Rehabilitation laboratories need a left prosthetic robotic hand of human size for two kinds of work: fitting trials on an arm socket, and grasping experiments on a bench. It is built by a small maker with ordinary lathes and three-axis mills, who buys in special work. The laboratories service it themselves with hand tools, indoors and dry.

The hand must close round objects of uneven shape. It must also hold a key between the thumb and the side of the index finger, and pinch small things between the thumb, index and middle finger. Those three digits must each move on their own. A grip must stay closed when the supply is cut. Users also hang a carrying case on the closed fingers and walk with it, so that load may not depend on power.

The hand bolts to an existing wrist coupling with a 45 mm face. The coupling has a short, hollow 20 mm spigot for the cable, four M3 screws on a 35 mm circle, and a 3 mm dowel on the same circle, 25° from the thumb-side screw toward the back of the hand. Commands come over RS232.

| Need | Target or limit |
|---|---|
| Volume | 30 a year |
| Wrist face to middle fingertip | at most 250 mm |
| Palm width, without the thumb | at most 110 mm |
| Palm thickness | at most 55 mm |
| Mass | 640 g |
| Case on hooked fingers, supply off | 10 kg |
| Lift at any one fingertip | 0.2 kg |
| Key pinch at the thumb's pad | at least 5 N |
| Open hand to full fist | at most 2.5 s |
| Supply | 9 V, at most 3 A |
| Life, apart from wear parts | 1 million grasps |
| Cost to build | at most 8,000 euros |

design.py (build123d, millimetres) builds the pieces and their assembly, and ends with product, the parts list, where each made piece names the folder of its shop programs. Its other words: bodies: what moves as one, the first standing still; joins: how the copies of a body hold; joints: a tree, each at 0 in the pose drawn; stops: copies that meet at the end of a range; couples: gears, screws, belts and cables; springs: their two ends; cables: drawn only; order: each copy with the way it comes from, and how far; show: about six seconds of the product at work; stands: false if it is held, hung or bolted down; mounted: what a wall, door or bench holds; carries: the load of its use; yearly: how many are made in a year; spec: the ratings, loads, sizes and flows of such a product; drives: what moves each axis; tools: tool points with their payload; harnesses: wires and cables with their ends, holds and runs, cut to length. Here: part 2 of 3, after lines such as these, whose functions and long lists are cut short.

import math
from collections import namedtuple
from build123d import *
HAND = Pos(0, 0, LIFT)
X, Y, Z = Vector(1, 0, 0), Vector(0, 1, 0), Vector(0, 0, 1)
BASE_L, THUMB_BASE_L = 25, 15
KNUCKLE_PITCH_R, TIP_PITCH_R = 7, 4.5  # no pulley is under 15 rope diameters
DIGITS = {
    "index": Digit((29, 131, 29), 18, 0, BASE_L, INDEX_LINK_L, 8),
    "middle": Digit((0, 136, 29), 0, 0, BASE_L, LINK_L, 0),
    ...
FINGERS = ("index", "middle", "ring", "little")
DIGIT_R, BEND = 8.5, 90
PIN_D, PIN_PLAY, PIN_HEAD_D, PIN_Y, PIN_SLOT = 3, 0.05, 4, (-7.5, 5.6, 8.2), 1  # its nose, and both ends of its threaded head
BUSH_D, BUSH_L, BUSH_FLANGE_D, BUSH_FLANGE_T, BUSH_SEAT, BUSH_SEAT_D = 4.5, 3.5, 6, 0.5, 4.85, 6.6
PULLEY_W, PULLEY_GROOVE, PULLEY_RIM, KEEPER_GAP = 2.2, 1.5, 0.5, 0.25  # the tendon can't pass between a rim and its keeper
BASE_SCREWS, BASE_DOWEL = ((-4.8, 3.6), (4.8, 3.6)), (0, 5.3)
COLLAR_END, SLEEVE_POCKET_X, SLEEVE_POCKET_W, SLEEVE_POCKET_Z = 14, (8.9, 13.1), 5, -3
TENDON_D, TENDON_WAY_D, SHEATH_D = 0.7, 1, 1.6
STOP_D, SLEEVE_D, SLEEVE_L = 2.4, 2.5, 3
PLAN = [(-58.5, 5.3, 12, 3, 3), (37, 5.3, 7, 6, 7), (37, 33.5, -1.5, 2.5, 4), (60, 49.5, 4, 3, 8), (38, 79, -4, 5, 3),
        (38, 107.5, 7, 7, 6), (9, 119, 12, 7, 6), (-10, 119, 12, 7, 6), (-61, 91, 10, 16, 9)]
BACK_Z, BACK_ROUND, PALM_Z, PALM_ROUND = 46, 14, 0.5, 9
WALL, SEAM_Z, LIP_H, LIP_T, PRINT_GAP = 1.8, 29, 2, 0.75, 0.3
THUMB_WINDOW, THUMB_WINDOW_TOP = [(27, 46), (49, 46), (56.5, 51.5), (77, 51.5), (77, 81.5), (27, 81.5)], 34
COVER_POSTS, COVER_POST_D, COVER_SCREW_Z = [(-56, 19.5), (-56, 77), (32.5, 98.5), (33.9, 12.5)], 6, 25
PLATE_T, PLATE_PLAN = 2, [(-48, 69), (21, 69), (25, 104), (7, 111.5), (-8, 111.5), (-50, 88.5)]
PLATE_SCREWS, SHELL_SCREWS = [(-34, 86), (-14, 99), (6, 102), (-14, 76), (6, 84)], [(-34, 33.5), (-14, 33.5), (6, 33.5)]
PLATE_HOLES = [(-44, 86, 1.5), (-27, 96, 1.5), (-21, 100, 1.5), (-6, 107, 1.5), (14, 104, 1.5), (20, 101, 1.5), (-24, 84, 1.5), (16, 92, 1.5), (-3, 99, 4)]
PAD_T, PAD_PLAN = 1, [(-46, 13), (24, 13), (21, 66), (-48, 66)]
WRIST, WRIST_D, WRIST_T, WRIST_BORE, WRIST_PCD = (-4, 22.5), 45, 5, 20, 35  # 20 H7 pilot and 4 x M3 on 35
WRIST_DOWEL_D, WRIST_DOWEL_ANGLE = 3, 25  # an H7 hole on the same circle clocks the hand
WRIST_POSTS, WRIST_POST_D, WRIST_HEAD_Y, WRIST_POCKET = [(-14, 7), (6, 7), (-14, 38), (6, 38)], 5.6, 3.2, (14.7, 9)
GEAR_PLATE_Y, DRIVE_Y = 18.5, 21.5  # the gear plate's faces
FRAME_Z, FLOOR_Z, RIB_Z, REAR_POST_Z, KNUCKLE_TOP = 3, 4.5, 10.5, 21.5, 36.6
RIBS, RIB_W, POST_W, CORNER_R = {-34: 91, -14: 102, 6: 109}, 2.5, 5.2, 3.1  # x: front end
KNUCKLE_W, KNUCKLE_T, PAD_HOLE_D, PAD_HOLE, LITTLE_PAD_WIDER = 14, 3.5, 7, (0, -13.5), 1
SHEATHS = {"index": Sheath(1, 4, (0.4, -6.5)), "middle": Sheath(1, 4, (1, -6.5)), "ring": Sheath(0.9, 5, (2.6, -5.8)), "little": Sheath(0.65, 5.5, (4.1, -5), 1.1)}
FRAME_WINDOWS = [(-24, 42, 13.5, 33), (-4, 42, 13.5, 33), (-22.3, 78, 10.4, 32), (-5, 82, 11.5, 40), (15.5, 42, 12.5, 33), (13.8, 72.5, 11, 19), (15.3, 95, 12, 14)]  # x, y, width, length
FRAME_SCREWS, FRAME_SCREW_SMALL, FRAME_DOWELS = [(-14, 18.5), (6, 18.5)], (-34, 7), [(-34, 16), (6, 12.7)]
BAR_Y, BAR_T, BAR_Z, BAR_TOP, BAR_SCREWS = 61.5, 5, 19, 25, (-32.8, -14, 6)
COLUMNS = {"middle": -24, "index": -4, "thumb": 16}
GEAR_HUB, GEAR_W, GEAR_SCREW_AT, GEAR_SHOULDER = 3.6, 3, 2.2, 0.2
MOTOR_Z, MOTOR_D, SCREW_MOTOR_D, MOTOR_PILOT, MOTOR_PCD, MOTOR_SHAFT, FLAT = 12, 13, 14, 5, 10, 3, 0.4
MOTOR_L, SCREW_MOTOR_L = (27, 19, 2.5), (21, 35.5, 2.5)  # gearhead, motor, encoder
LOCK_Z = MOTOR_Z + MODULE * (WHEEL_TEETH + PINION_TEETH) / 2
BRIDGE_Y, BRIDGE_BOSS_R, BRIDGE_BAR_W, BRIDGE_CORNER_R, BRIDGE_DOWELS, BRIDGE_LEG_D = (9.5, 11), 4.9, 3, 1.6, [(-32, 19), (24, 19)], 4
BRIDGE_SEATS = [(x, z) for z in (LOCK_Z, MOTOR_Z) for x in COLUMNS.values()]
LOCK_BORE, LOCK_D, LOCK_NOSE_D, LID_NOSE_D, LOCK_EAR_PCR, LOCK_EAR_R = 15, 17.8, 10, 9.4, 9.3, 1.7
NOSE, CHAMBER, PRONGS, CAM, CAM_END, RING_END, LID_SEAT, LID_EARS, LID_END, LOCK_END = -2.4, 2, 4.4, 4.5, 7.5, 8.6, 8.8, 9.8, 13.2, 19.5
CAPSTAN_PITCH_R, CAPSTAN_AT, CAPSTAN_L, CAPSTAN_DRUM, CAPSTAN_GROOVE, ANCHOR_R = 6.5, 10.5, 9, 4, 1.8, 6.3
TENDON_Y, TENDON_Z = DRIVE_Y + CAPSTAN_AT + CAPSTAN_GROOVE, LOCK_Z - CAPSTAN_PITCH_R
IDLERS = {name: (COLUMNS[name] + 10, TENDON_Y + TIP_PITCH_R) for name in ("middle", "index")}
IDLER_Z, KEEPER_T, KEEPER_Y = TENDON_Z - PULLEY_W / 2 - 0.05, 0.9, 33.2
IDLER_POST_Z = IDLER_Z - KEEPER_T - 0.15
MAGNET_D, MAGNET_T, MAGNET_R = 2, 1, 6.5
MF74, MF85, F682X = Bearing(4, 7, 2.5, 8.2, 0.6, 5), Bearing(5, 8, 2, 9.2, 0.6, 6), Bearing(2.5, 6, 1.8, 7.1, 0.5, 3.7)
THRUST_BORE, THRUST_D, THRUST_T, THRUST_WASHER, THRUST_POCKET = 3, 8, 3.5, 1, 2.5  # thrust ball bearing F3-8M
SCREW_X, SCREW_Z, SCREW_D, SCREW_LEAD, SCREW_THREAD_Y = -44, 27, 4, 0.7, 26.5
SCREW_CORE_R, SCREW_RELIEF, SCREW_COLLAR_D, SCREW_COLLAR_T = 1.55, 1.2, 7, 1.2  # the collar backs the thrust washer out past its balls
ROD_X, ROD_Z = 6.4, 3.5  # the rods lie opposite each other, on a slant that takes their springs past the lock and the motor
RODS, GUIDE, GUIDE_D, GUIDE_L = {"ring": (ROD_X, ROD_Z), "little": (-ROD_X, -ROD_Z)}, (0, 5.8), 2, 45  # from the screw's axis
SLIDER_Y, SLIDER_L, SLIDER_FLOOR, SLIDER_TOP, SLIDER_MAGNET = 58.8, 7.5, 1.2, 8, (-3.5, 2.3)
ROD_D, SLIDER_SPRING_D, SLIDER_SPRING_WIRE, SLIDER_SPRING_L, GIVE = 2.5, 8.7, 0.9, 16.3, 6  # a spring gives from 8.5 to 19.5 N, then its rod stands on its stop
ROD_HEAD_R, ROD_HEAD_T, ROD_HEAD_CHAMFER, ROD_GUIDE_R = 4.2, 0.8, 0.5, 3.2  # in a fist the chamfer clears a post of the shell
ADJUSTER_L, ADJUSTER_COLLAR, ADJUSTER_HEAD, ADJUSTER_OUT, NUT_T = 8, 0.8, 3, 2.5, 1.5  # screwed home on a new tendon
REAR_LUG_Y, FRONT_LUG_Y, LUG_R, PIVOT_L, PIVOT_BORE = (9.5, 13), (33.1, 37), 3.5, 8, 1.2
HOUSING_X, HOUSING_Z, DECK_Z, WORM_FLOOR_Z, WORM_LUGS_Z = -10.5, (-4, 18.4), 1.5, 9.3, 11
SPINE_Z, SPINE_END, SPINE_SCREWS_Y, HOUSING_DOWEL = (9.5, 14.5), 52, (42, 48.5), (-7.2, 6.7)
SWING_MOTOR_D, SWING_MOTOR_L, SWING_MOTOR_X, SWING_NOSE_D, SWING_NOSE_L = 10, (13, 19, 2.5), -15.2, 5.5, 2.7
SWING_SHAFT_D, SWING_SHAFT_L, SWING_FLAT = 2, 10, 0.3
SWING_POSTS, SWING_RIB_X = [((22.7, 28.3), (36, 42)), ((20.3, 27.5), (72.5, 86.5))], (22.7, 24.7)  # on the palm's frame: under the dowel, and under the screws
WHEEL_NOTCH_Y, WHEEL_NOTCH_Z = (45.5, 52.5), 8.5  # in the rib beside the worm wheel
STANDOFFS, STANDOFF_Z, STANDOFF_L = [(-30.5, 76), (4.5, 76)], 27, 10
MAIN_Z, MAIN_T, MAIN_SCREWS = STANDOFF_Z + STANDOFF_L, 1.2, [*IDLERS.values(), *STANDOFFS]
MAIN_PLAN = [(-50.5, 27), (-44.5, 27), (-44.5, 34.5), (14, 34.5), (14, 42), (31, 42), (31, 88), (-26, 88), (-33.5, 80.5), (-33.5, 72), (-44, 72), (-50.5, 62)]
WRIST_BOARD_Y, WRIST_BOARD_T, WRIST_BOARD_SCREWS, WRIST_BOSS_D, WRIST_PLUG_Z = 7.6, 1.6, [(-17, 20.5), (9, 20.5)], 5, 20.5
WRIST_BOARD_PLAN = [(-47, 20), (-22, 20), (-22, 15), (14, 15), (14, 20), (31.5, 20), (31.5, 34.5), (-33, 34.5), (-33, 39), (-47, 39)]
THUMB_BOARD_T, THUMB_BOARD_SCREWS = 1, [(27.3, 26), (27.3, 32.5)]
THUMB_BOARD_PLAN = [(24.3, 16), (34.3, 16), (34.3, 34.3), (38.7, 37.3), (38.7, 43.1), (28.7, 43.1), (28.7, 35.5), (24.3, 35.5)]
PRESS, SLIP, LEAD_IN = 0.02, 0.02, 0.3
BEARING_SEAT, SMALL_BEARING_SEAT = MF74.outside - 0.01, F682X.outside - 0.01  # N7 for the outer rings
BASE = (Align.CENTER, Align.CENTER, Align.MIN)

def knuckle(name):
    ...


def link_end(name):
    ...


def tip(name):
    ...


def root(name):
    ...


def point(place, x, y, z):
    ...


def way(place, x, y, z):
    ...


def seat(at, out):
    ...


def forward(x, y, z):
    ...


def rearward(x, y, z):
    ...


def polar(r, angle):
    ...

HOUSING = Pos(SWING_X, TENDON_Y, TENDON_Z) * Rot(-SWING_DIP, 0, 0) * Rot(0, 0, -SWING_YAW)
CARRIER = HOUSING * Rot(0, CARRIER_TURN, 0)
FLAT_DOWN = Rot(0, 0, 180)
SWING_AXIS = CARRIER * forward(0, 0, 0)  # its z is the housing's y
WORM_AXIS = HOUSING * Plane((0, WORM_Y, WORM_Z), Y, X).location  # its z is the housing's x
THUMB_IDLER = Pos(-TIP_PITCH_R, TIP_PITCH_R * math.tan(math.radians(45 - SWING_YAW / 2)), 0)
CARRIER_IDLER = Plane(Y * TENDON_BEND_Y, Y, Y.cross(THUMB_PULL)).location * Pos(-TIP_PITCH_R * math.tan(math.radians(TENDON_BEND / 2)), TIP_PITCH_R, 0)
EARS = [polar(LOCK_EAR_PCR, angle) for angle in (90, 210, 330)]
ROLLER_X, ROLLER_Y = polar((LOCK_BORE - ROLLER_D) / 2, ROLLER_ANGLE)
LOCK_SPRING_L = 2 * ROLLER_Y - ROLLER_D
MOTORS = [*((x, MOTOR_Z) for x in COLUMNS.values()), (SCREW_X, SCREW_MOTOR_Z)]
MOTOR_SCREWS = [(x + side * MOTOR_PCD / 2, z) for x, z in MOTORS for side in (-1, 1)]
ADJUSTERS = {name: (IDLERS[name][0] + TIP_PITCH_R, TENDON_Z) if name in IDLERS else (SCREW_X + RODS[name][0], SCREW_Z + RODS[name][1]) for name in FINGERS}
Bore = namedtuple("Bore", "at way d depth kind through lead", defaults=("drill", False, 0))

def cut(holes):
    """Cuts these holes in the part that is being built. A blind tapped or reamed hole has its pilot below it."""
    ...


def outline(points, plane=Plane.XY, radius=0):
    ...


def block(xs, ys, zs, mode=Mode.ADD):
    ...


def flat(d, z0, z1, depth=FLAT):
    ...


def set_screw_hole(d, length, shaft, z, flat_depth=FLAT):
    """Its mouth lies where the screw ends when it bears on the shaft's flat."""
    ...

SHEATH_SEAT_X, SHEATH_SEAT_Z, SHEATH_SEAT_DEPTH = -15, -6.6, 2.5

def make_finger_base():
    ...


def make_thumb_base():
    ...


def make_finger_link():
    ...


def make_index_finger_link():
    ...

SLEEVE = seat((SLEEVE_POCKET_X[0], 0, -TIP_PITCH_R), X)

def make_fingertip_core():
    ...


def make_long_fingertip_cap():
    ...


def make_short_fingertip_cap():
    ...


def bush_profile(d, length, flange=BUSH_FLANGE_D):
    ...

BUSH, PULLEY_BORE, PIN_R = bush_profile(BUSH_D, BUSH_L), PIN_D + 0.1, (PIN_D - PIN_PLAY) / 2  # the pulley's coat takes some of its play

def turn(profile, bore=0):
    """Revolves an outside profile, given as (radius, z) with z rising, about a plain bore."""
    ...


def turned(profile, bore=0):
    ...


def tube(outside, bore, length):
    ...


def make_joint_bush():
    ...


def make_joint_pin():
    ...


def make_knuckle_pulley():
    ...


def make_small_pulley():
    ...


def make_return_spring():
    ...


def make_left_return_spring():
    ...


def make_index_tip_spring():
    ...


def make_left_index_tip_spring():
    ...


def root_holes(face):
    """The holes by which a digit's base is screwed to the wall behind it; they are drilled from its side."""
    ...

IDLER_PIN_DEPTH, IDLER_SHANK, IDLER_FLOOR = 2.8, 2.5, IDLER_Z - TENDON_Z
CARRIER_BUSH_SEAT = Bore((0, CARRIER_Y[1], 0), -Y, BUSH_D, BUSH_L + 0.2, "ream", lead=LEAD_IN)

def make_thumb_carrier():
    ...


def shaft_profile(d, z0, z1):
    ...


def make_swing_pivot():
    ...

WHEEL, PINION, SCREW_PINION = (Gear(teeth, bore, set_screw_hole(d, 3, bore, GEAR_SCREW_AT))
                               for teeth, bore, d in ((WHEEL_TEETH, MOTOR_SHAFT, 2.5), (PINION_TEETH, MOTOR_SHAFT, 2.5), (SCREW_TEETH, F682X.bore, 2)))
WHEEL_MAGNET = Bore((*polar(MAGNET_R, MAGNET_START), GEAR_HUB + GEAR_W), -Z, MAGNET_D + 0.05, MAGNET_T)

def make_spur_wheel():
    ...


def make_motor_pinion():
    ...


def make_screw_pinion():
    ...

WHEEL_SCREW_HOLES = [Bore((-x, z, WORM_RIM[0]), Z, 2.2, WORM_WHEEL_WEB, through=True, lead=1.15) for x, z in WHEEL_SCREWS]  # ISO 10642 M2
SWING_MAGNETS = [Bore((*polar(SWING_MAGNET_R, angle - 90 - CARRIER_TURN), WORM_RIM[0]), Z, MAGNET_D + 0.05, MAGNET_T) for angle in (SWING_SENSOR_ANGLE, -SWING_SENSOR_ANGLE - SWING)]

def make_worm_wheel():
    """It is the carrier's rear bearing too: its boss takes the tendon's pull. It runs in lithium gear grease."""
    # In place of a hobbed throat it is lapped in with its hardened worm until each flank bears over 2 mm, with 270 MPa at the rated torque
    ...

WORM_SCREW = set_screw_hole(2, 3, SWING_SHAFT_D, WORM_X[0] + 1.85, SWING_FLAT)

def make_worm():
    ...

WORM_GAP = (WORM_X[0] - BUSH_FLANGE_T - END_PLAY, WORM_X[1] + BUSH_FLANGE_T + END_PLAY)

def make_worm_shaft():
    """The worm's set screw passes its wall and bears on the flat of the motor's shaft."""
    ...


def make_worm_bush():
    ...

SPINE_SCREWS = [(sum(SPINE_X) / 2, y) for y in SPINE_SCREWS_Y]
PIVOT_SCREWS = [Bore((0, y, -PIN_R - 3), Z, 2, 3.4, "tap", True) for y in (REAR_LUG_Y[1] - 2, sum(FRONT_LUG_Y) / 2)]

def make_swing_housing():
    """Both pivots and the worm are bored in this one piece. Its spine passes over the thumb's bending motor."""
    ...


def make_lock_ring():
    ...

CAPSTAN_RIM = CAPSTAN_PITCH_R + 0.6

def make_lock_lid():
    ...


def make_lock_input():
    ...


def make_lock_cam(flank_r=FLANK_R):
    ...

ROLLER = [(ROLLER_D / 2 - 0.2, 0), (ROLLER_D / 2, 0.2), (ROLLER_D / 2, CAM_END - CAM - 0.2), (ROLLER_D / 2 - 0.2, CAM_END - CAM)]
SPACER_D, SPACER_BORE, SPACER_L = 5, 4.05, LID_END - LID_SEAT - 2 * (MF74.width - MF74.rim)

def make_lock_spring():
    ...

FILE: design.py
def make_bearing_spacer():
    return tube(SPACER_D, SPACER_BORE, SPACER_L)


CAPSTAN_SET_SCREW = set_screw_hole(3, 4, MF74.bore, (CAPSTAN_DRUM + CAPSTAN_L) / 2)
CAPSTAN_FLOOR, CAPSTAN_HUB_R = CAPSTAN_PITCH_R - TENDON_D / 2, CAPSTAN_SET_SCREW.at.Y
GROOVE_REAR, GROOVE_FRONT = CAPSTAN_GROOVE - 0.8, CAPSTAN_GROOVE + 1.2
CAPSTAN = [(CAPSTAN_RIM, 0), (CAPSTAN_RIM, GROOVE_REAR), (CAPSTAN_FLOOR, GROOVE_REAR), (CAPSTAN_FLOOR, GROOVE_FRONT), (CAPSTAN_RIM, GROOVE_FRONT),
           (CAPSTAN_RIM, CAPSTAN_DRUM), (CAPSTAN_HUB_R, CAPSTAN_DRUM), (CAPSTAN_HUB_R, CAPSTAN_L)]
CAPSTAN_CUP, CAPSTAN_ANCHOR = Bore((0, 0, 0), Z, LID_NOSE_D + 0.4, 3.7, "flat"), Bore((ANCHOR_R, 0, CAPSTAN_DRUM), -Z, 1, 2)
ANCHOR = Pos(ANCHOR_R, 0, CAPSTAN_DRUM + 1.1)


def make_capstan():
    """The drum is a cup over the lid's nose, so that the tendon pulls between the bearings. Its pull keeps its stop against the front flange."""
    with BuildPart() as part:
        turn(CAPSTAN, MF74.bore)
        block((ANCHOR_R - STOP_D / 2 - 0.1, CAPSTAN_RIM), (-5, 5), (CAPSTAN_DRUM, CAPSTAN_L), Mode.SUBTRACT)
        cut([CAPSTAN_CUP, CAPSTAN_SET_SCREW, CAPSTAN_ANCHOR])
    return part.part


def idler_pin(depth, journal, head_r, top):
    shank_r = (IDLER_SHANK - SLIP) / 2
    return [(shank_r - LEAD_IN, -depth), (shank_r, LEAD_IN - depth), (shank_r, 0), (PIN_R, 0), (PIN_R, journal), (head_r, journal), (head_r, top)]


IDLER_POST_DEPTH = 6
IDLER_PIN = idler_pin(IDLER_PIN_DEPTH, PULLEY_W + 0.15, 2.4, PULLEY_W + 1)
IDLER_POST = idler_pin(IDLER_POST_DEPTH, IDLER_Z - IDLER_POST_Z + PULLEY_W + 0.15, 2, MAIN_Z - IDLER_POST_Z)
IDLER_POST_THREAD = Bore((0, 0, IDLER_POST[-1][1]), -Z, 2, 3.8, "tap")


def make_idler_pin():
    return turned(IDLER_PIN)


def make_idler_post():
    """An idler's pin, which goes on upward to carry the main board."""
    with BuildPart() as part:
        turn(IDLER_POST)
        cut([IDLER_POST_THREAD])
    return part.part


def make_idler_keeper():
    """A dish under an idler, with a wall round the tendon's wrap. Its flat lies against a step of the frame."""
    inner, (x, y) = TIP_PITCH_R + PULLEY_RIM + PRINT_GAP, IDLERS["middle"]
    with BuildPart() as part:
        turn([(inner + KEEPER_T, 0), (inner + KEEPER_T, KEEPER_T)], PIN_D + 0.2)
        revolve(outline(rectangle((inner, inner + KEEPER_T), (KEEPER_T, TENDON_Z + 0.7 - IDLER_POST_Z)), Plane.XZ.rotated((0, 0, -50))), Axis.Z, 68)
        block((-10, 10), (KEEPER_Y - y, -10), (0, 5), Mode.SUBTRACT)
        with Locations(seat((COLUMNS["index"] - x, 0, LOCK_Z - IDLER_POST_Z), Y)):  # the next drum
            Cylinder(CAPSTAN_RIM + PRINT_GAP, 20, mode=Mode.SUBTRACT)
    return part.part


ADJUSTER = [(1.15, -ADJUSTER_L), (1.5, 0.35 - ADJUSTER_L), (1.5, -1), (1.15, -1), (1.15, 0), (2.4, 0), (2.4, ADJUSTER_HEAD)]
ADJUSTER_BORE, ADJUSTER_FLATS = Bore((0, 0, -ADJUSTER_L), Z, 1.2, ADJUSTER_L - 0.5), 4
ADJUSTER_SEAT = Bore((0, 0, ADJUSTER_HEAD), -Z, SHEATH_D + 0.1, SHEATH_SEAT_DEPTH, "flat")


def make_tension_adjuster():
    with BuildPart() as part:
        turn(ADJUSTER, TENDON_WAY_D)
        for side in (-1, 1):
            block((side * ADJUSTER_FLATS / 2, side * 3), (-3, 3), (ADJUSTER_COLLAR, ADJUSTER_HEAD), Mode.SUBTRACT)
        cut([ADJUSTER_BORE, ADJUSTER_SEAT])
    return part.part


# ---- Screw drive; along the lead screw, z is the hand's y

SCREW_END, SCREW_REAR, SCREW_FRONT, JOURNAL_R = GEAR_PLATE_Y - GEAR_HUB - GEAR_W + 1.5, DRIVE_Y + F682X.rim + 0.2, BAR_Y + THRUST_POCKET - THRUST_T, (F682X.bore - SLIP) / 2
LEAD_SCREW_REAR = [(JOURNAL_R - 0.3, SCREW_END), (JOURNAL_R, SCREW_END + 0.3), (JOURNAL_R, SCREW_REAR), (SCREW_CORE_R, SCREW_REAR)]
SCREW_COLLAR_Y = SCREW_FRONT - SCREW_COLLAR_T
SCREW_THREAD_END = SCREW_COLLAR_Y - SCREW_RELIEF
LEAD_SCREW_BODY = [(SCREW_CORE_R, SCREW_THREAD_Y - 0.45), (SCREW_D / 2, SCREW_THREAD_Y), (SCREW_D / 2, SCREW_THREAD_END), (SCREW_CORE_R, SCREW_THREAD_END),
                   (SCREW_CORE_R, SCREW_COLLAR_Y), (SCREW_COLLAR_D / 2, SCREW_COLLAR_Y)]
LEAD_SCREW_FRONT = [(SCREW_COLLAR_D / 2, SCREW_FRONT), ((THRUST_BORE - SLIP) / 2, SCREW_FRONT), *shaft_profile(THRUST_BORE, SCREW_FRONT, BAR_Y + BAR_T + BUSH_FLANGE_T + LEAD_IN)[2:]]
SCREW_FLAT = (SCREW_END, GEAR_PLATE_Y - 0.5)
SCREW_BUSH, SCREW_BUSH_BORE = bush_profile(BUSH_D, BAR_T - THRUST_POCKET - 0.1, 5.5), THRUST_BORE + SLIP


def make_lead_screw():
    with BuildPart() as part:
        turn(LEAD_SCREW_REAR + LEAD_SCREW_BODY + LEAD_SCREW_FRONT)
        flat(F682X.bore, *SCREW_FLAT)
    return part.part


def make_screw_bush():
    return turned(SCREW_BUSH, SCREW_BUSH_BORE)


SLIDER_HOLES = [Bore((0, 0, SLIDER_L), -Z, SCREW_D, SLIDER_L, "tap", True), Bore((*GUIDE, SLIDER_L), -Z, GUIDE_D + 0.1, SLIDER_L, "ream", True, LEAD_IN),
                *(Bore((*at, SLIDER_L), -Z, SLIDER_SPRING_D + 0.3, SLIDER_L - SLIDER_FLOOR, "flat") for at in RODS.values()),
                *(Bore((*at, SLIDER_FLOOR), -Z, ROD_D, SLIDER_FLOOR, "ream", True) for at in RODS.values())]
SLIDER_MAGNET_HOLE = Bore((SLIDER_MAGNET[0], SLIDER_TOP, SLIDER_MAGNET[1]), -Y, MAGNET_D + 0.05, MAGNET_T)


def make_slider():
    """A floor that seats both springs, and a web that holds nut, guide and magnet. The pockets are open outward: the rods guide the springs."""
    side = ROD_X + SLIDER_SPRING_D / 2
    plan = outline([(-side, -9.9), (side, -0.7), (side, SLIDER_TOP), (-6.8, SLIDER_TOP), (-side, 2)], radius=4)
    web = outline([(0.3, -7.5), (11.5, -7.5), (3.3, SLIDER_TOP), (-17, SLIDER_TOP)])
    with BuildPart() as part:
        extrude(plan, SLIDER_L, dir=Z)
        extrude(web, SLIDER_L, dir=Z, mode=Mode.INTERSECT)
        extrude(plan, SLIDER_FLOOR, dir=Z)
        cut([*SLIDER_HOLES, SLIDER_MAGNET_HOLE])
    return part.part


ROD_R, ROD_HEAD, ROD_TIP = ROD_D / 2 - 0.03, -SLIDER_FLOOR - SLIDER_SPRING_L, 1.6
ROD_END, ROD_SHOULDER = ROD_HEAD - ROD_HEAD_T, -SLIDER_FLOOR - GIVE
PULL_ROD = [(ROD_HEAD_R - ROD_HEAD_CHAMFER, ROD_END), (ROD_HEAD_R, ROD_END + ROD_HEAD_CHAMFER), (ROD_HEAD_R, ROD_HEAD), (ROD_GUIDE_R, ROD_HEAD),
            (ROD_GUIDE_R, ROD_SHOULDER - LEAD_IN), (ROD_GUIDE_R - LEAD_IN, ROD_SHOULDER), (ROD_R, ROD_SHOULDER), (ROD_R, 0),
            (0.95, 0), (0.95, 0.55), (ROD_R, 0.55), (ROD_R, ROD_TIP - 0.3), (ROD_R - 0.3, ROD_TIP)]  # groove for DIN 6799 1.9
ROD_BORES = [Bore((0, 0, ROD_END), Z, d, depth, "flat") for d, depth in ((STOP_D + 0.1, 2.2), (1.5, 14))]  # the tendon's ball sits on the step between them
ROD_STOP = Pos(0, 0, ROD_END + 1.25)


def make_pull_rod():
    with BuildPart() as part:
        turn(PULL_ROD, TENDON_WAY_D)
        cut(ROD_BORES)
    return part.part


def make_slider_spring():
    """Music wire, with both ends closed and ground."""
    return tube(SLIDER_SPRING_D, SLIDER_SPRING_D - 2 * SLIDER_SPRING_WIRE, SLIDER_SPRING_L)


# ---- Frame and plates, in the hand's frame

def knuckle_edge(name, back=0):
    """The two corners of a knuckle pad's face, from the little finger's side."""
    return [tuple(point(root(name), -back, y, 0))[:2] for y in (KNUCKLE_W / 2 + LITTLE_PAD_WIDER * (name == "little"), -KNUCKLE_W / 2)]


def rectangle(xs, ys):
    return [(xs[0], ys[0]), (xs[1], ys[0]), (xs[1], ys[1]), (xs[0], ys[1])]


def on_rib(x, y0, y1, width=POST_W):
    return rectangle((x - width / 2, x + width / 2), (y0, y1))


def as_milled(polygons, circles=()):
    """Their union, with the cutter's radius in every inside corner."""
    with BuildSketch(Plane.XY.offset(FRAME_Z)) as sketch:
        for corners in polygons:
            Polygon(*corners, align=None)
        if circles:
            with Locations(*circles):
                Circle(2.5)
        offset(amount=CORNER_R)
        offset(amount=-CORNER_R)
    return sketch.sketch


SWING_POST_TOPS = [HOUSING * Pos(0, 0, z) for z in (HOUSING_Z[0], SPINE_Z[0])]
FRAME_TOP_HOLES = [*(Bore((*at, IDLER_POST_Z), -Z, IDLER_SHANK, IDLER_POST_DEPTH + 0.5, "ream") for at in IDLERS.values()),
                   *(Bore((x, BAR_Y + BAR_T / 2, BAR_Z), -Z, 2, 4.8, "tap") for x in BAR_SCREWS),
                   *(Bore((*at, STANDOFF_Z), -Z, 2, 3.8, "tap") for at in STANDOFFS), *(Bore((*at, RIB_Z), -Z, 2, 3.8, "tap") for at in THUMB_BOARD_SCREWS),
                   Bore(point(SWING_POST_TOPS[0], *HOUSING_DOWEL, 0), way(HOUSING, 0, 0, -1), 2 + SLIP, 3.8, "ream", lead=LEAD_IN),
                   *(Bore(point(SWING_POST_TOPS[1], *at, 0), way(HOUSING, 0, 0, -1), 3, 5.8, "tap") for at in SPINE_SCREWS)]
FRAME_BOTTOM_HOLES = [Bore((*at, FRAME_Z), Z, 2, 4.3, "tap") for at in PLATE_SCREWS + SHELL_SCREWS]
FRAME_REAR_HOLES = [*(Bore((x, DRIVE_Y, z), Y, 3, 7.6, "tap") for x, z in WRIST_POSTS[:2]), *(Bore((x, DRIVE_Y, z), Y, 3, 6, "tap") for x, z in FRAME_SCREWS),
                    Bore((FRAME_SCREW_SMALL[0], DRIVE_Y, FRAME_SCREW_SMALL[1]), Y, 2, 5.8, "tap"), *(Bore((x, DRIVE_Y, z), Y, 2 + SLIP, 3.8, "ream", lead=LEAD_IN) for x, z in FRAME_DOWELS)]
FRAME_KNUCKLE_HOLES = [*(hole for name in FINGERS for hole in root_holes(root(name))),
                       *(Bore(point(root(name), 0, *at), way(root(name), -1, 0, 0), d, KNUCKLE_T, through=True)
                         for name in FINGERS for d, at in (SHEATHS[name][1:3], (PAD_HOLE_D, PAD_HOLE)))]


def make_palm_frame():
    front, back = ([corner for name in reversed(FINGERS) for corner in knuckle_edge(name, depth)] for depth in (0, KNUCKLE_T))
    ((_, dowel_x), (rib_start, dowel_y)), ((_, right), (_, cross)) = SWING_POSTS
    left, shelf = min(RIBS) - POST_W / 2, THUMB_BOARD_SCREWS[0][0] + POST_W / 2  # the sensor board stands on the shelf
    floor = [(left, DRIVE_Y), (shelf, DRIVE_Y), (shelf, rib_start), (dowel_x, dowel_y), (right, dowel_y + 3), (right, cross), *reversed(front), back[0], (left, 72)]
    posts = [(on_rib(min(RIBS), DRIVE_Y, DRIVE_Y + 9), BAR_Z), *((on_rib(x, DRIVE_Y, KEEPER_Y - 0.2), REAR_POST_Z) for x, _ in IDLERS.values()),
             *((on_rib(x, DRIVE_Y, y + 3), IDLER_POST_Z) for x, y in IDLERS.values()),
             *((on_rib(x, BAR_Y, BAR_Y + BAR_T), BAR_Z) for x in (BAR_SCREWS[0] - 0.6, *BAR_SCREWS[1:]))]
    with BuildPart() as part:
        extrude(as_milled([floor]), FLOOR_Z - FRAME_Z, dir=Z)
        with BuildSketch():
            for x, y, *size in FRAME_WINDOWS:
                with Locations((x, y)):
                    RectangleRounded(*size, 4)
        extrude(amount=FLOOR_Z, mode=Mode.SUBTRACT)
        ribs = [*(on_rib(x, DRIVE_Y, y, RIB_W) for x, y in RIBS.items()), on_rib(THUMB_BOARD_SCREWS[0][0], DRIVE_Y + 3, rib_start, RIB_W),
                rectangle(SWING_RIB_X, (rib_start, back[-1][1] + 2)), rectangle((max(RIBS), right), (cross - RIB_W, cross))]
        walls = [*ribs, [*back, *reversed(front)], *(plan for plan, _ in posts), *(rectangle(*post) for post in SWING_POSTS)]
        extrude(as_milled(walls, PLATE_SCREWS + SHELL_SCREWS + STANDOFFS + THUMB_BOARD_SCREWS), RIB_Z - FRAME_Z, dir=Z)
        block((SWING_RIB_X[0] - 1, SWING_RIB_X[1] + 1), WHEEL_NOTCH_Y, (WHEEL_NOTCH_Z, RIB_Z), Mode.SUBTRACT)
        for post, top in zip(SWING_POSTS, SWING_POST_TOPS):
            prism = extrude(outline(rectangle(*post), Plane.XY.offset(RIB_Z)), RIB_Z, dir=Z, mode=Mode.PRIVATE)
            add(split(prism, Plane(top), Keep.BOTTOM, Mode.PRIVATE))
        pads = [([*knuckle_edge(name, KNUCKLE_T), *reversed(knuckle_edge(name))], KNUCKLE_TOP) for name in FINGERS]
        for plan, top in posts + pads:
            extrude(outline(plan, Plane.XY.offset(RIB_Z)), top - RIB_Z, dir=Z)
        with Locations(*((*at, RIB_Z) for at in STANDOFFS)):
            Cylinder(2.3, STANDOFF_Z - RIB_Z, align=BASE)
        cut([*FRAME_TOP_HOLES, *FRAME_BOTTOM_HOLES, *FRAME_REAR_HOLES, *FRAME_KNUCKLE_HOLES])
    return part.part


def through_gear_plate(at, d, kind="drill"):
    return Bore((at[0], DRIVE_Y, at[1]), -Y, d, DRIVE_Y - GEAR_PLATE_Y, kind, True, LEAD_IN * (kind == "ream"))


MOTOR_HEAD_DEPTH = 1.7
MOTOR_HEADS = [Bore((x, GEAR_PLATE_Y, z), Y, 3.3, MOTOR_HEAD_DEPTH, "flat") for x, z in MOTOR_SCREWS]

GEAR_PLATE_HOLES = [*(through_gear_plate((x, LOCK_Z), LOCK_NOSE_D, "ream") for x in COLUMNS.values()),
                    *(through_gear_plate((x + dx, LOCK_Z + dz), 1.6, "tap") for x in COLUMNS.values() for dx, dz in EARS),
                    *(through_gear_plate(at, MOTOR_PILOT, "ream") for at in MOTORS), *(through_gear_plate(at, 1.8) for at in MOTOR_SCREWS),
                    through_gear_plate((SCREW_X, SCREW_Z), SMALL_BEARING_SEAT, "ream"), through_gear_plate((SCREW_X, SCREW_Z + GUIDE[1]), GUIDE_D + SLIP, "ream"),
                    *(through_gear_plate(at, 3.4) for at in WRIST_POSTS[:2] + FRAME_SCREWS), *(through_gear_plate(at, 3, "tap") for at in WRIST_POSTS[2:]),
                    through_gear_plate(FRAME_SCREW_SMALL, 2.2), *(through_gear_plate(at, 2 + SLIP, "ream") for at in FRAME_DOWELS + BRIDGE_DOWELS)]


def make_gear_plate():
    plan = [(-52.5, 9), (-38, 3.5), (23.8, 3.5), (23.8, 14.5), (26.5, 18.5), (26.5, 30), (18, 41), (-26, 41), (-32, 35.2), (-48, 35.2), (-52.5, 18)]
    with BuildPart() as part:
        extrude(outline(plan, Plane.XZ.offset(-GEAR_PLATE_Y), CORNER_R), DRIVE_Y - GEAR_PLATE_Y, dir=Y)
        cut(GEAR_PLATE_HOLES + MOTOR_HEADS)
    return part.part


BRIDGE_HOLES = [*(Bore((x, GEAR_PLATE_Y, z), -Y, 3.4, GEAR_PLATE_Y - BRIDGE_Y[0], through=True) for x, z in WRIST_POSTS),
                *(Bore((x, GEAR_PLATE_Y, z), -Y, 2 + SLIP, 3.8, "ream", lead=LEAD_IN) for x, z in BRIDGE_DOWELS)]
BRIDGE_BORES = [Bore((x, BRIDGE_Y[1], z), -Y, MF85.outside, BRIDGE_Y[1] - BRIDGE_Y[0], "ream", True, 0.2) for x, z in BRIDGE_SEATS]  # H7 for the outer rings


def make_bearing_bridge():
    """Two dowels line it up with the gear plate, and the wrist screws clamp its posts between that and the wrist plate."""
    wheels, pinions = BRIDGE_SEATS[:3], BRIDGE_SEATS[3:]
    bars = [*((post, boss) for posts, row in ((WRIST_POSTS[:2], pinions), (WRIST_POSTS[2:], wheels)) for k, post in enumerate(posts) for boss in row[k:k + 2]),
            *zip(wheels[::2], pinions[::2]), *zip(BRIDGE_DOWELS, pinions[::2])]
    legs = ((WRIST_POSTS, WRIST_POST_D / 2), (BRIDGE_DOWELS, BRIDGE_LEG_D / 2))
    with BuildPart() as part:
        with BuildSketch(Plane.XZ.offset(-BRIDGE_Y[0])):
            for a, b in bars:
                SlotCenterPoint((Vector(a) + Vector(b)) / 2, b, BRIDGE_BAR_W)
            for places, r in (*legs, (BRIDGE_SEATS, BRIDGE_BOSS_R)):
                with Locations(*places):
                    Circle(r)
            offset(amount=BRIDGE_CORNER_R)
            offset(amount=-BRIDGE_CORNER_R)
        extrude(amount=BRIDGE_Y[1] - BRIDGE_Y[0], dir=Y)
        for places, r in legs:
            with Locations(*(forward(x, BRIDGE_Y[1], z) for x, z in places)):
                Cylinder(r, GEAR_PLATE_Y - BRIDGE_Y[1], align=BASE)
        cut([*BRIDGE_HOLES, *BRIDGE_BORES])
    return part.part


SCREW_BUSH_SEAT = Bore((SCREW_X, BAR_Y + THRUST_POCKET, SCREW_Z), Y, BUSH_D, BAR_T - THRUST_POCKET, "ream", True)
SCREW_BUSH_MOUTH = SCREW_BUSH_SEAT._replace(at=(SCREW_X, BAR_Y + BAR_T, SCREW_Z), way=-Y, lead=LEAD_IN)
BAR_HOLES = [*(Bore((x, BAR_Y, z), Y, 3, BAR_T, "tap", True) for x, z in ADJUSTERS.values()), Bore((SCREW_X, BAR_Y, SCREW_Z), Y, THRUST_D + 0.05, THRUST_POCKET, "flat", lead=LEAD_IN),
             SCREW_BUSH_SEAT, Bore((SCREW_X, BAR_Y, SCREW_Z + GUIDE[1]), Y, GUIDE_D + SLIP, BAR_T, "ream", True, LEAD_IN)]
BAR_SCREW_HOLES = [Bore((x, BAR_Y + BAR_T / 2, BAR_TOP), -Z, 2.4, BAR_TOP - BAR_Z, through=True) for x in BAR_SCREWS]


def make_tendon_bar():
    step = (-35.5, BAR_TOP)
    with BuildPart() as part:
        with BuildSketch(Plane.XZ.offset(-BAR_Y)) as sketch:
            Polygon((-53, 20.5), (-47, 21.3), (-41.5, 21.3), (-38.3, BAR_Z), (14, BAR_Z), (14, BAR_TOP), step, (-35.1, 32.5), (-41.5, 35.2), (-46.5, 35.2), (-53, 30), align=None)
            fillet(sketch.vertices().sort_by_distance(step)[0], 0.8)
        extrude(amount=BAR_T, dir=Y)
        cut([*BAR_HOLES, SCREW_BUSH_MOUTH, *BAR_SCREW_HOLES])
    return part.part


WRIST_HOLES = [*(Bore((x, BRIDGE_Y[0], z), -Y, 3.4, BRIDGE_Y[0], through=True) for x, z in WRIST_POSTS),
               *(Bore((x, WRIST_BOARD_Y, z), -Y, 2, 4.2, "tap") for x, z in WRIST_BOARD_SCREWS),
               *(Bore((WRIST[0] + side * WRIST_POCKET[0], WRIST_T, WRIST[1] - WRIST_POCKET[1]), -Y, 8, 3.5, "flat") for side in (-1, 1))]
WRIST_FACE_HOLES = [*(Bore((x, 0, z), Y, 6, WRIST_HEAD_Y, "flat") for x, z in WRIST_POSTS),
                    *(Bore((WRIST[0] + dx, 0, WRIST[1] + dz), Y, 3, WRIST_T, "tap", True) for dx, dz in (polar(WRIST_PCD / 2, 90 * k) for k in range(4))),
                    *(Bore((WRIST[0] + dx, 0, WRIST[1] + dz), Y, WRIST_DOWEL_D, WRIST_T, "ream", True, LEAD_IN) for dx, dz in [polar(WRIST_PCD / 2, WRIST_DOWEL_ANGLE)])]
WRIST_PILOT = Bore((WRIST[0], 0, WRIST[1]), Y, WRIST_BORE, WRIST_T, "ream", True, 0.4)


def make_wrist_plate():
    with BuildPart() as part:
        with Locations(seat(WRIST_PILOT.at, Y)):
            Cylinder(WRIST_D / 2, WRIST_T, align=BASE)
        chamfer(part.edges().sort_by(Axis.Y)[0], WRIST_PILOT.lead)
        for places, d, top in ((WRIST_BOARD_SCREWS, WRIST_BOSS_D, WRIST_BOARD_Y), (WRIST_POSTS, WRIST_POST_D, BRIDGE_Y[0])):
            with Locations(*(rearward(x, top, z) for x, z in places)):
                Cylinder(d / 2, top - WRIST_T, align=BASE)
        cut([*WRIST_HOLES, *WRIST_FACE_HOLES, WRIST_PILOT])
    return part.part


# ---- Covers

def palm_section(z, wall=0, rounding=0, below=False):
    """The palm's outline at height z, wall inside the skin; rounding runs from 0 at the upright sides to 1 at the flat."""
    sides = []
    for here, there in zip(PLAN, PLAN[1:] + PLAN[:1]):
        along = (Vector(there[:2]) - Vector(here[:2])).normalized()
        sides.append(Axis(Vector(here[:2]) + Z.cross(along) * (wall + (here[3 + below] - wall) * rounding), along))
    corners = [sides[k - 1].intersect(side) for k, side in enumerate(sides)]
    with BuildSketch(Plane.XY.offset(z)) as sketch:
        Polygon(*corners, align=None)
        for corner, (_, _, radius, *_) in zip(corners, PLAN):
            fillet(sketch.vertices().sort_by_distance(corner)[0], abs(radius - wall))
    return sketch.sketch


def palm_half(below, wall=0):
    """The solid palm on one side of the seam."""
    start, end = (PALM_Z + PALM_ROUND, PALM_Z + wall) if below else (BACK_Z - BACK_ROUND, BACK_Z - wall)
    angles = [math.radians(angle) for angle in range(0, 85, 14)]
    with BuildPart() as part:
        loft([palm_section(start + (end - start) * math.sin(a) / math.sin(angles[-1]), wall, 1 - math.cos(a), below) for a in angles])
        extrude(palm_section(start, wall), abs(SEAM_Z - start), dir=Z if below else -Z)
    return part.part


def cover_posts(below):
    with BuildPart() as part:
        with Locations(*COVER_POSTS):
            Cylinder(COVER_POST_D / 2, BACK_Z, align=BASE)
        add(palm_half(below, WALL / 2), mode=Mode.INTERSECT)
    return part.part


def lip(outer, inner, clear):
    with BuildSketch(Plane.XY.offset(SEAM_Z)) as sketch:
        add(palm_section(0, outer))
        add(palm_section(0, inner), mode=Mode.SUBTRACT)
        with Locations(*COVER_POSTS):
            Circle(COVER_POST_D / 2 + clear, mode=Mode.SUBTRACT)
    return sketch.sketch


def cut_openings():
    cut([Bore(point(root(name), 1, 0, 0), way(root(name), 1, 0, 0), 2 * DIGIT_R + 0.8, BASE_L) for name in FINGERS])
    with BuildPart(mode=Mode.PRIVATE) as window:
        extrude(outline(THUMB_WINDOW, Plane.XY.offset(THUMB_WINDOW_TOP), 4.5), THUMB_WINDOW_TOP, dir=-Z)
        fillet(window.edges().group_by(Axis.Z)[-1], 4)
    add(window.part, mode=Mode.SUBTRACT)
    (left, low), (right, high), room = WRIST_POSTS[0], WRIST_POSTS[-1], WRIST_POST_D / 2 + 0.5
    (boss_left, boss_z), (boss_right, _) = WRIST_BOARD_SCREWS
    for x0, x1, z0, z1 in ((left, right, low, high), (boss_left, boss_right, boss_z, SEAM_Z + LIP_H + 1)):
        extrude(outline(rectangle((x0 - room, x1 + room), (z0 - room, z1 + room)), Plane.XZ, room), WRIST_BOARD_Y + 1, dir=Y, mode=Mode.SUBTRACT)


def countersinks(places, z):
    with Locations(*(seat((*at, z), Z) for at in places)):
        Cylinder(1.2, 3, align=BASE, mode=Mode.SUBTRACT)
        Cone(2.25, 1, 1.25, align=BASE, mode=Mode.SUBTRACT)  # ISO 10642 M2


def make_back_cover():
    with BuildPart() as part:
        add(palm_half(False))
        add(palm_half(False, WALL), mode=Mode.SUBTRACT)
        add(cover_posts(False))
        extrude(lip(WALL - LIP_T - PRINT_GAP, WALL + 0.5, 1), LIP_H + PRINT_GAP, dir=Z, mode=Mode.SUBTRACT)
        cut_openings()
        cut([Bore((*at, SEAM_Z), Z, 3, 5.5) for at in COVER_POSTS])
    return part.part


def make_palm_shell():
    with BuildPart() as part:
        add(palm_half(True))
        add(palm_half(True, WALL), mode=Mode.SUBTRACT)
        add(cover_posts(True))
        extrude(lip(WALL - LIP_T, WALL, 1.5), LIP_H, dir=Z)
        with Locations(*((*at, PALM_Z + WALL / 2) for at in PLATE_SCREWS + SHELL_SCREWS)):
            Cylinder(3, FRAME_Z - PALM_Z - WALL / 2, align=BASE)
        cut_openings()
        cut([Bore((*at, 0), Z, d, top) for at in COVER_POSTS for d, top in ((4.2, COVER_SCREW_Z), (2.4, SEAM_Z))])
        cut([Bore((*at, 0), Z, 2.4, FRAME_Z) for at in PLATE_SCREWS])
        countersinks(SHELL_SCREWS, PALM_Z)
    return part.part


def make_palm_plate():
    with BuildPart() as part:
        extrude(outline(PLATE_PLAN, Plane.XY.offset(PALM_Z), 4), PLATE_T, dir=-Z)
        fillet(part.edges().group_by(Axis.Z)[0], 1)
        countersinks(PLATE_SCREWS, PALM_Z - PLATE_T)
        cut([Bore((x, y, PALM_Z), -Z, d, PLATE_T) for x, y, d in PLATE_HOLES])
    return part.part


def sheet(plan, thickness, holes, hole_d=2.2, radius=1):
    with BuildPart() as part:
        extrude(outline(plan, radius=radius), thickness, dir=Z)
        cut([Bore((*at, 0), Z, hole_d, thickness) for at in holes])
    return part.part


def make_palm_pad():
    return sheet(PAD_PLAN, PAD_T, SHELL_SCREWS, 5.5, 8)


def make_main_board():
    return sheet(MAIN_PLAN, MAIN_T, MAIN_SCREWS)


def make_wrist_board():
    """Its parts face the gears, so its own y is the hand's -z."""
    return sheet([(x, -z) for x, z in WRIST_BOARD_PLAN], WRIST_BOARD_T, [(x, -z) for x, z in WRIST_BOARD_SCREWS])


def make_thumb_sensor_board():
    return sheet(THUMB_BOARD_PLAN, THUMB_BOARD_T, THUMB_BOARD_SCREWS)


# ---- Bought parts

MOTOR_THREADS = [Bore((side * MOTOR_PCD / 2, 0, 0), -Z, 1.6, 3.5) for side in (-1, 1)]


def gearmotor(d, lengths, shaft, face_screws=True):
    head, motor, whole = lengths[0], lengths[0] + lengths[1], sum(lengths)
    r, pilot = d / 2, (MOTOR_PILOT - SLIP) / 2
    with BuildPart() as part:
        turn([(r - 0.3, -whole), (r - 0.3, -motor), (r, -motor), (r, -head - 0.3), (r - 0.3, -head), (r, 0.3 - head), (r, -0.3), (r - 0.3, 0)])
        if face_screws:
            turn([(pilot, 0), (pilot, 0.9), (pilot - 0.3, 1.2)])
            cut(MOTOR_THREADS)
        else:
            turn([(SWING_NOSE_D / 2, 0), (SWING_NOSE_D / 2, SWING_NOSE_L - 0.3), (SWING_NOSE_D / 2 - 0.3, SWING_NOSE_L)])
        cut([Bore((0, 0, -8), Z, shaft + 0.04, 12)])
    return part.part


def output_shaft(d, length, flat_depth):
    with BuildPart() as part:
        turn([((d - SLIP) / 2, -8), ((d - SLIP) / 2, length - 0.3), (d / 2 - 0.3, length)])
        flat(d, 3.5, length, flat_depth)
    return part.part


def outer_ring(size):
    """The flange's underside is z = 0; the ring lies below it."""
    return turned([(size.outside / 2 - 0.15, size.rim - size.width), (size.outside / 2, size.rim - size.width + 0.15), (size.outside / 2, 0),
                   (size.flange / 2, 0), (size.flange / 2, size.rim)], size.inner + 0.1)


def inner_ring(size):
    return turned([(size.inner / 2, size.rim - size.width), (size.inner / 2, size.rim)], size.bore)


def socket_screw(d, length, head, key):
    with BuildPart() as part:
        turn([(0.38 * d, -length), (d / 2, 0.12 * d - length), *head])
        with BuildSketch(Plane.XY.offset(head[-1][1])):
            RegularPolygon(key / 2, 6, major_radius=False)
        extrude(amount=-0.5 * d, mode=Mode.SUBTRACT)
    return part.part


def cap_screw(d, length):
    head, key = {1.6: (1.5, 1.5), 2: (1.9, 1.5), 2.5: (2.25, 2), 3: (2.75, 2.5)}[d]
    return socket_screw(d, length, [(d / 2, 0), (head, 0), (head, 0.9 * d), (head - 0.08 * d, d)], key)


def countersunk_screw(length):
    return socket_screw(2, length, [(1, -1.24), (2.24, 0)], 1.3)


def set_screw(d, length):
    return socket_screw(d, length, [(d / 2, 0)], {2: 0.9, 2.5: 1.3, 3: 1.5}[d])


def pan_screw(length):
    with BuildPart() as part:
        turn([(0.76, -length), (1, 0.24 - length), (1, 0), (2, 0), (2, 0.7), (1.2, 1.6)])
        for half in ((0.9, 0.2), (0.2, 0.9)):
            block((-half[0], half[0]), (-half[1], half[1]), (0.7, 1.6), Mode.SUBTRACT)
    return part.part


def dowel(d, length):
    return turned([(0.4 * d, 0), (d / 2, 0.1 * d), (d / 2, length - 0.1 * d), (0.4 * d, length)])


def e_clip():
    with BuildPart() as part:
        turn([(2.25, 0), (2.25, 0.5)], 1.9)
        block((-0.8, 0.8), (0, -3), (0, 0.5), Mode.SUBTRACT)
    return part.part


def hexagon(flats, length, hole, stud=0):
    with BuildPart() as part:
        with BuildSketch():
            RegularPolygon(flats / 2, 6, major_radius=False)
        extrude(amount=length)
        if stud:
            turn([(hole.d / 2, -stud), (hole.d / 2, 0)])
        cut([hole])
    return part.part


# ---- Where the copies stand

JOINTS = [place for name in DIGITS for place in (knuckle(name), link_end(name))]
LOCKS = [forward(x, DRIVE_Y, LOCK_Z) for x in COLUMNS.values()]
CAPSTANS = [lock * Pos(0, 0, CAPSTAN_AT) for lock in LOCKS]
OVER = Rot(180, 0, 0)
LOCK_BEARINGS = [lock * place for lock in LOCKS for place in (Pos(0, 0, CHAMBER), Pos(0, 0, LID_END), Pos(0, 0, LID_SEAT) * OVER)]
BRIDGE_BEARINGS = [forward(x, BRIDGE_Y[1], z) for x, z in BRIDGE_SEATS]
THUMB_IDLERS = [HOUSING * THUMB_IDLER, CARRIER * CARRIER_IDLER]
SCREW_BEARING, THRUST_BEARING = forward(SCREW_X, DRIVE_Y, SCREW_Z), forward(SCREW_X, SCREW_FRONT, SCREW_Z)
MOTOR_FACES = [rearward(x, DRIVE_Y, z) * FLAT_DOWN for x, z in MOTORS]
MOTOR_GEARS = [rearward(x, GEAR_PLATE_Y - 0.05, z) * FLAT_DOWN for x, z in MOTORS]
WHEELS = [rearward(x, GEAR_PLATE_Y - 0.05, LOCK_Z) for x in COLUMNS.values()]
SCREW_GEAR = rearward(SCREW_X, GEAR_PLATE_Y - 0.05, SCREW_Z)
SWING_MOTOR = WORM_AXIS * Pos(0, 0, SWING_MOTOR_X)
SLIDER = rearward(SCREW_X, SLIDER_Y, SCREW_Z)
PULL_RODS = [forward(SCREW_X + dx, SLIDER_Y, SCREW_Z + dz) for dx, dz in RODS.values()]


def in_pocket(place, hole):
    return place * seat(Vector(hole.at) + hole.way * hole.depth, -hole.way)


def at_mouth(place, hole):
    return place * seat(hole.at, -hole.way)


def copies(piece, places):
    return [HAND * place * piece for place in places]


if __name__ == "__main__":
    assembly = Compound(children=[
        HAND * make_palm_frame(),  # Palm frame-1
        HAND * make_gear_plate(),  # Gear plate-1
        HAND * make_bearing_bridge(),  # Bearing bridge-1
        HAND * make_tendon_bar(),  # Tendon bar-1
        HAND * make_wrist_plate(),  # Wrist plate-1
        HAND * make_back_cover(),  # Back cover-1
        HAND * make_palm_shell(),  # Palm shell-1
        HAND * make_palm_plate(),  # Palm plate-1
        HAND * Pos(0, 0, PALM_Z - PAD_T) * make_palm_pad(),  # Palm pad-1
        *copies(make_finger_base(), map(knuckle, FINGERS)),  # Finger base
        HAND * knuckle("thumb") * make_thumb_base(),  # Thumb base-1
        HAND * knuckle("index") * make_index_finger_link(),  # Index finger link-1
        *copies(make_finger_link(), map(knuckle, list(DIGITS)[1:])),  # Finger link
        *copies(make_fingertip_core(), map(tip, DIGITS)),  # Fingertip core
        *copies(make_long_fingertip_cap(), (tip(name) * Pos(COLLAR_END, 0, 0) for name in list(DIGITS)[:3])),  # Long fingertip cap
        *copies(make_short_fingertip_cap(), (tip(name) * Pos(COLLAR_END, 0, 0) for name in list(DIGITS)[3:])),  # Short fingertip cap
        *copies(tube(SLEEVE_D, TENDON_D, SLEEVE_L), (tip(name) * SLEEVE for name in DIGITS)),  # Tendon sleeve
        *copies(Sphere(STOP_D / 2), [*(capstan * ANCHOR for capstan in CAPSTANS), *(rod * ROD_STOP for rod in PULL_RODS)]),  # Tendon stop
        *copies(make_joint_pin(), (joint * forward(0, 0, 0) for joint in JOINTS)),  # Joint pin
        *copies(make_joint_bush(), [*(joint * seat(side * BUSH_SEAT, -side) for joint in JOINTS for side in (Y, -Y)), CARRIER * seat(CARRIER_BUSH_SEAT.at, -Y)]),  # Joint bush
        *copies(make_return_spring(), JOINTS[:1] + JOINTS[2:]),  # Return spring
        *copies(make_left_return_spring(), JOINTS[:1] + JOINTS[2:]),  # Left return spring
        HAND * JOINTS[1] * make_index_tip_spring(),  # Index tip spring-1
        HAND * JOINTS[1] * make_left_index_tip_spring(),  # Left index tip spring-1
        *copies(make_knuckle_pulley(), (joint * Rot(90, 0, 0) for joint in JOINTS[::2])),  # Knuckle pulley
        *copies(make_small_pulley(), [*(joint * Rot(90, 0, 0) for joint in JOINTS[1::2]), *(Pos(*at, TENDON_Z) for at in IDLERS.values()), *THUMB_IDLERS]),  # Small pulley
        *copies(make_idler_pin(), (idler * Pos(0, 0, IDLER_FLOOR) for idler in THUMB_IDLERS)),  # Idler pin
        *copies(make_idler_post(), (Pos(*at, IDLER_POST_Z) for at in IDLERS.values())),  # Idler post
        *copies(make_idler_keeper(), (Pos(*at, IDLER_POST_Z) for at in IDLERS.values())),  # Idler keeper
        *copies(cap_screw(2, 8), (root(name) * seat((-KNUCKLE_T, *at), -X) for name in DIGITS for at in BASE_SCREWS)),  # Base screw
        *copies(dowel(2, 6), [*(root(name) * seat((-3, *BASE_DOWEL), X) for name in DIGITS), *(forward(x, DRIVE_Y - 2.6, z) for x, z in FRAME_DOWELS),
                              SWING_POST_TOPS[0] * Pos(*HOUSING_DOWEL, -3.4), *(rearward(x, DRIVE_Y - 0.2, z) for x, z in BRIDGE_DOWELS)]),  # Dowel
        HAND * HOUSING * make_swing_housing(),  # Swing housing-1
        HAND * CARRIER * make_thumb_carrier(),  # Thumb carrier-1
        *copies(make_swing_pivot(), [HOUSING * forward(0, REAR_LUG_Y[0], 0), HOUSING * rearward(0, FRONT_LUG_Y[1], 0)]),  # Swing pivot
        HAND * SWING_AXIS * make_worm_wheel(),  # Worm wheel-1
        *copies(countersunk_screw(6), (at_mouth(SWING_AXIS, hole) for hole in WHEEL_SCREW_HOLES)),  # Wheel screw
        *copies(make_worm_bush(), (WORM_AXIS * seat(Z * x, side) for x, side in zip(WORM_GAP, (-Z, Z)))),  # Worm bush
        HAND * WORM_AXIS * make_worm(),  # Worm-1
        HAND * WORM_AXIS * make_worm_shaft(),  # Worm shaft-1
        HAND * SWING_MOTOR * gearmotor(SWING_MOTOR_D, SWING_MOTOR_L, SWING_SHAFT_D, False),  # Swing gearmotor-1
        HAND * SWING_MOTOR * output_shaft(SWING_SHAFT_D, SWING_SHAFT_L, SWING_FLAT),  # Swing gearmotor shaft-1
        *copies(gearmotor(MOTOR_D, MOTOR_L, MOTOR_SHAFT), MOTOR_FACES[:3]),  # Bending gearmotor
        *copies(output_shaft(MOTOR_SHAFT, 9.5, FLAT), MOTOR_FACES[:3]),  # Bending gearmotor shaft
        HAND * MOTOR_FACES[3] * gearmotor(SCREW_MOTOR_D, SCREW_MOTOR_L, MOTOR_SHAFT),  # Slider gearmotor-1
        HAND * MOTOR_FACES[3] * output_shaft(MOTOR_SHAFT, 9.5, FLAT),  # Slider gearmotor shaft-1
        *copies(cap_screw(1.6, 4), (rearward(x, GEAR_PLATE_Y + MOTOR_HEAD_DEPTH, z) for x, z in MOTOR_SCREWS)),  # Face screw
        *copies(make_spur_wheel(), [*WHEELS, MOTOR_GEARS[3]]),  # Spur wheel
        *copies(make_motor_pinion(), MOTOR_GEARS[:3]),  # Motor pinion
        HAND * SCREW_GEAR * make_screw_pinion(),  # Screw pinion-1
        *copies(set_screw(2.5, 3), (at_mouth(gear, WHEEL.screw) for gear in WHEELS + MOTOR_GEARS)),  # Set screw
        *copies(set_screw(2, 3), [at_mouth(SCREW_GEAR, SCREW_PINION.screw), at_mouth(WORM_AXIS, WORM_SCREW), *(at_mouth(HOUSING, hole) for hole in PIVOT_SCREWS)]),  # Small set screw
        *copies(make_lock_ring(), LOCKS),  # Lock ring
        *copies(make_lock_lid(), LOCKS),  # Lock lid
        *copies(make_lock_input(), LOCKS),  # Lock input
        *copies(make_lock_cam(), LOCKS),  # Lock cam
        *copies(turned(ROLLER), (lock * Pos(i * ROLLER_X, j * ROLLER_Y, CAM) for lock in LOCKS for i in (-1, 1) for j in (-1, 1))),  # Lock roller
        *copies(make_lock_spring(), (lock * seat((i * ROLLER_X, -LOCK_SPRING_L / 2, (CAM + CAM_END) / 2), Y) for lock in LOCKS for i in (-1, 1))),  # Lock spring
        *copies(cap_screw(1.6, 12), (lock * Pos(*ear, LID_EARS) for lock in LOCKS for ear in EARS)),  # Lid screw
        *copies(outer_ring(MF74), LOCK_BEARINGS),  # Bearing outer ring
        *copies(inner_ring(MF74), LOCK_BEARINGS),  # Bearing inner ring
        *copies(make_bearing_spacer(), (place * Pos(0, 0, MF74.rim - MF74.width - SPACER_L) for place in LOCK_BEARINGS[1::3])),  # Bearing spacer
        *copies(outer_ring(MF85), BRIDGE_BEARINGS),  # Bridge bearing outer ring
        *copies(inner_ring(MF85), BRIDGE_BEARINGS),  # Bridge bearing inner ring
        *copies(make_capstan(), CAPSTANS),  # Capstan
        *copies(set_screw(3, 4), (at_mouth(capstan, CAPSTAN_SET_SCREW) for capstan in CAPSTANS)),  # Capstan set screw
        HAND * forward(SCREW_X, 0, SCREW_Z) * make_lead_screw(),  # Lead screw-1
        HAND * SCREW_BEARING * outer_ring(F682X),  # Small bearing outer ring-1
        HAND * SCREW_BEARING * inner_ring(F682X),  # Small bearing inner ring-1
        HAND * THRUST_BEARING * tube(THRUST_D - 0.2, THRUST_BORE, THRUST_T - THRUST_WASHER),  # Thrust bearing shaft ring-1
        HAND * THRUST_BEARING * Pos(0, 0, THRUST_T - THRUST_WASHER) * tube(THRUST_D, THRUST_BORE + 0.2, THRUST_WASHER),  # Thrust bearing housing ring-1
        HAND * seat(SCREW_BUSH_MOUTH.at, -Y) * make_screw_bush(),  # Screw bush-1
        HAND * forward(SCREW_X, (DRIVE_Y + BAR_Y - GUIDE_L) / 2, SCREW_Z + GUIDE[1]) * dowel(GUIDE_D, GUIDE_L),  # Guide rod-1
        HAND * SLIDER * make_slider(),  # Slider-1
        *copies(make_pull_rod(), PULL_RODS),  # Pull rod
        *copies(make_slider_spring(), (rod * Pos(0, 0, ROD_HEAD) for rod in PULL_RODS)),  # Slider spring
        *copies(e_clip(), PULL_RODS),  # E-clip
        *copies(make_tension_adjuster(), (forward(x, BAR_Y + BAR_T + ADJUSTER_OUT, z) for x, z in ADJUSTERS.values())),  # Tension adjuster
        *copies(hexagon(5.5, NUT_T, Bore((0, 0, 0), Z, 3, NUT_T)), (forward(x, BAR_Y + BAR_T, z) for x, z in ADJUSTERS.values())),  # Lock nut

        *copies(dowel(MAGNET_D, MAGNET_T), [*(in_pocket(wheel, WHEEL_MAGNET) for wheel in WHEELS), in_pocket(SLIDER, SLIDER_MAGNET_HOLE),
                                            *(in_pocket(SWING_AXIS, hole) for hole in SWING_MAGNETS)]),  # Magnet
        *copies(cap_screw(2, 10), (Pos(x, BAR_Y + BAR_T / 2, BAR_TOP) for x in BAR_SCREWS)),  # Bar screw
        *copies(cap_screw(3, 10), (HOUSING * Pos(*at, SPINE_Z[1]) for at in SPINE_SCREWS)),  # Housing screw
        *copies(cap_screw(3, 8), (rearward(x, GEAR_PLATE_Y, z) for x, z in FRAME_SCREWS)),  # Frame screw
        HAND * rearward(FRAME_SCREW_SMALL[0], GEAR_PLATE_Y, FRAME_SCREW_SMALL[1]) * cap_screw(2, 8),  # Small frame screw-1
        *copies(cap_screw(3, 25), (rearward(x, WRIST_HEAD_Y, z) for x, z in WRIST_POSTS[:2])),  # Long wrist screw
        *copies(cap_screw(3, 20), (rearward(x, WRIST_HEAD_Y, z) for x, z in WRIST_POSTS[2:])),  # Wrist screw
        HAND * Pos(0, 0, MAIN_Z) * make_main_board(),  # Main board-1
        HAND * Pos(0, WRIST_BOARD_Y, 0) * Rot(-90, 0, 0) * make_wrist_board(),  # Wrist board-1
        HAND * Pos(0, 0, RIB_Z) * make_thumb_sensor_board(),  # Thumb sensor board-1
        *copies(hexagon(4, STANDOFF_L, Bore((0, 0, STANDOFF_L), -Z, 2, 4), 3), (Pos(*at, STANDOFF_Z) for at in STANDOFFS)),  # Standoff
        *copies(pan_screw(4), [*(Pos(*at, MAIN_Z + MAIN_T) for at in MAIN_SCREWS), *(forward(x, WRIST_BOARD_Y + WRIST_BOARD_T, z) for x, z in WRIST_BOARD_SCREWS),
                               *(Pos(*at, RIB_Z + THUMB_BOARD_T) for at in THUMB_BOARD_SCREWS)]),  # Board screw
        *copies(countersunk_screw(8), (seat((*at, PALM_Z - PLATE_T), -Z) for at in PLATE_SCREWS)),  # Plate screw
        *copies(countersunk_screw(6), (seat((*at, PALM_Z), -Z) for at in SHELL_SCREWS)),  # Shell screw
        *copies(turned([(1.5, -4), (1.5, 0)], 2), (seat((*at, SEAM_Z), -Z) for at in COVER_POSTS)),  # Insert
        *copies(cap_screw(2, 8), (seat((*at, COVER_SCREW_Z), -Z) for at in COVER_POSTS)),  # Cover screw
    ])


# ---- The product's description

def spot(*at):
    """A point of the hand in the product's frame."""
    return tuple(Vector(*at) + HAND.position)


def named(piece, *numbers):
    return [f"{piece}-{n}" for n in numbers]


def each(piece, k, count):
    """The k-th set of so many copies."""
    return named(piece, *range((k - 1) * count + 1, k * count + 1))


NUMBER = {name: k for k, name in enumerate(DIGITS, 1)}
DRIVE = {name: k for k, name in enumerate(COLUMNS, 1)}
BASES = dict(zip(DIGITS, [*each("Finger base", 1, 4), "Thumb base-1"]))
LINKS = dict(zip(DIGITS, ["Index finger link-1", *each("Finger link", 1, 4)]))
CAPS = dict(zip(DIGITS, [*each("Long fingertip cap", 1, 3), *each("Short fingertip cap", 1, 2)]))
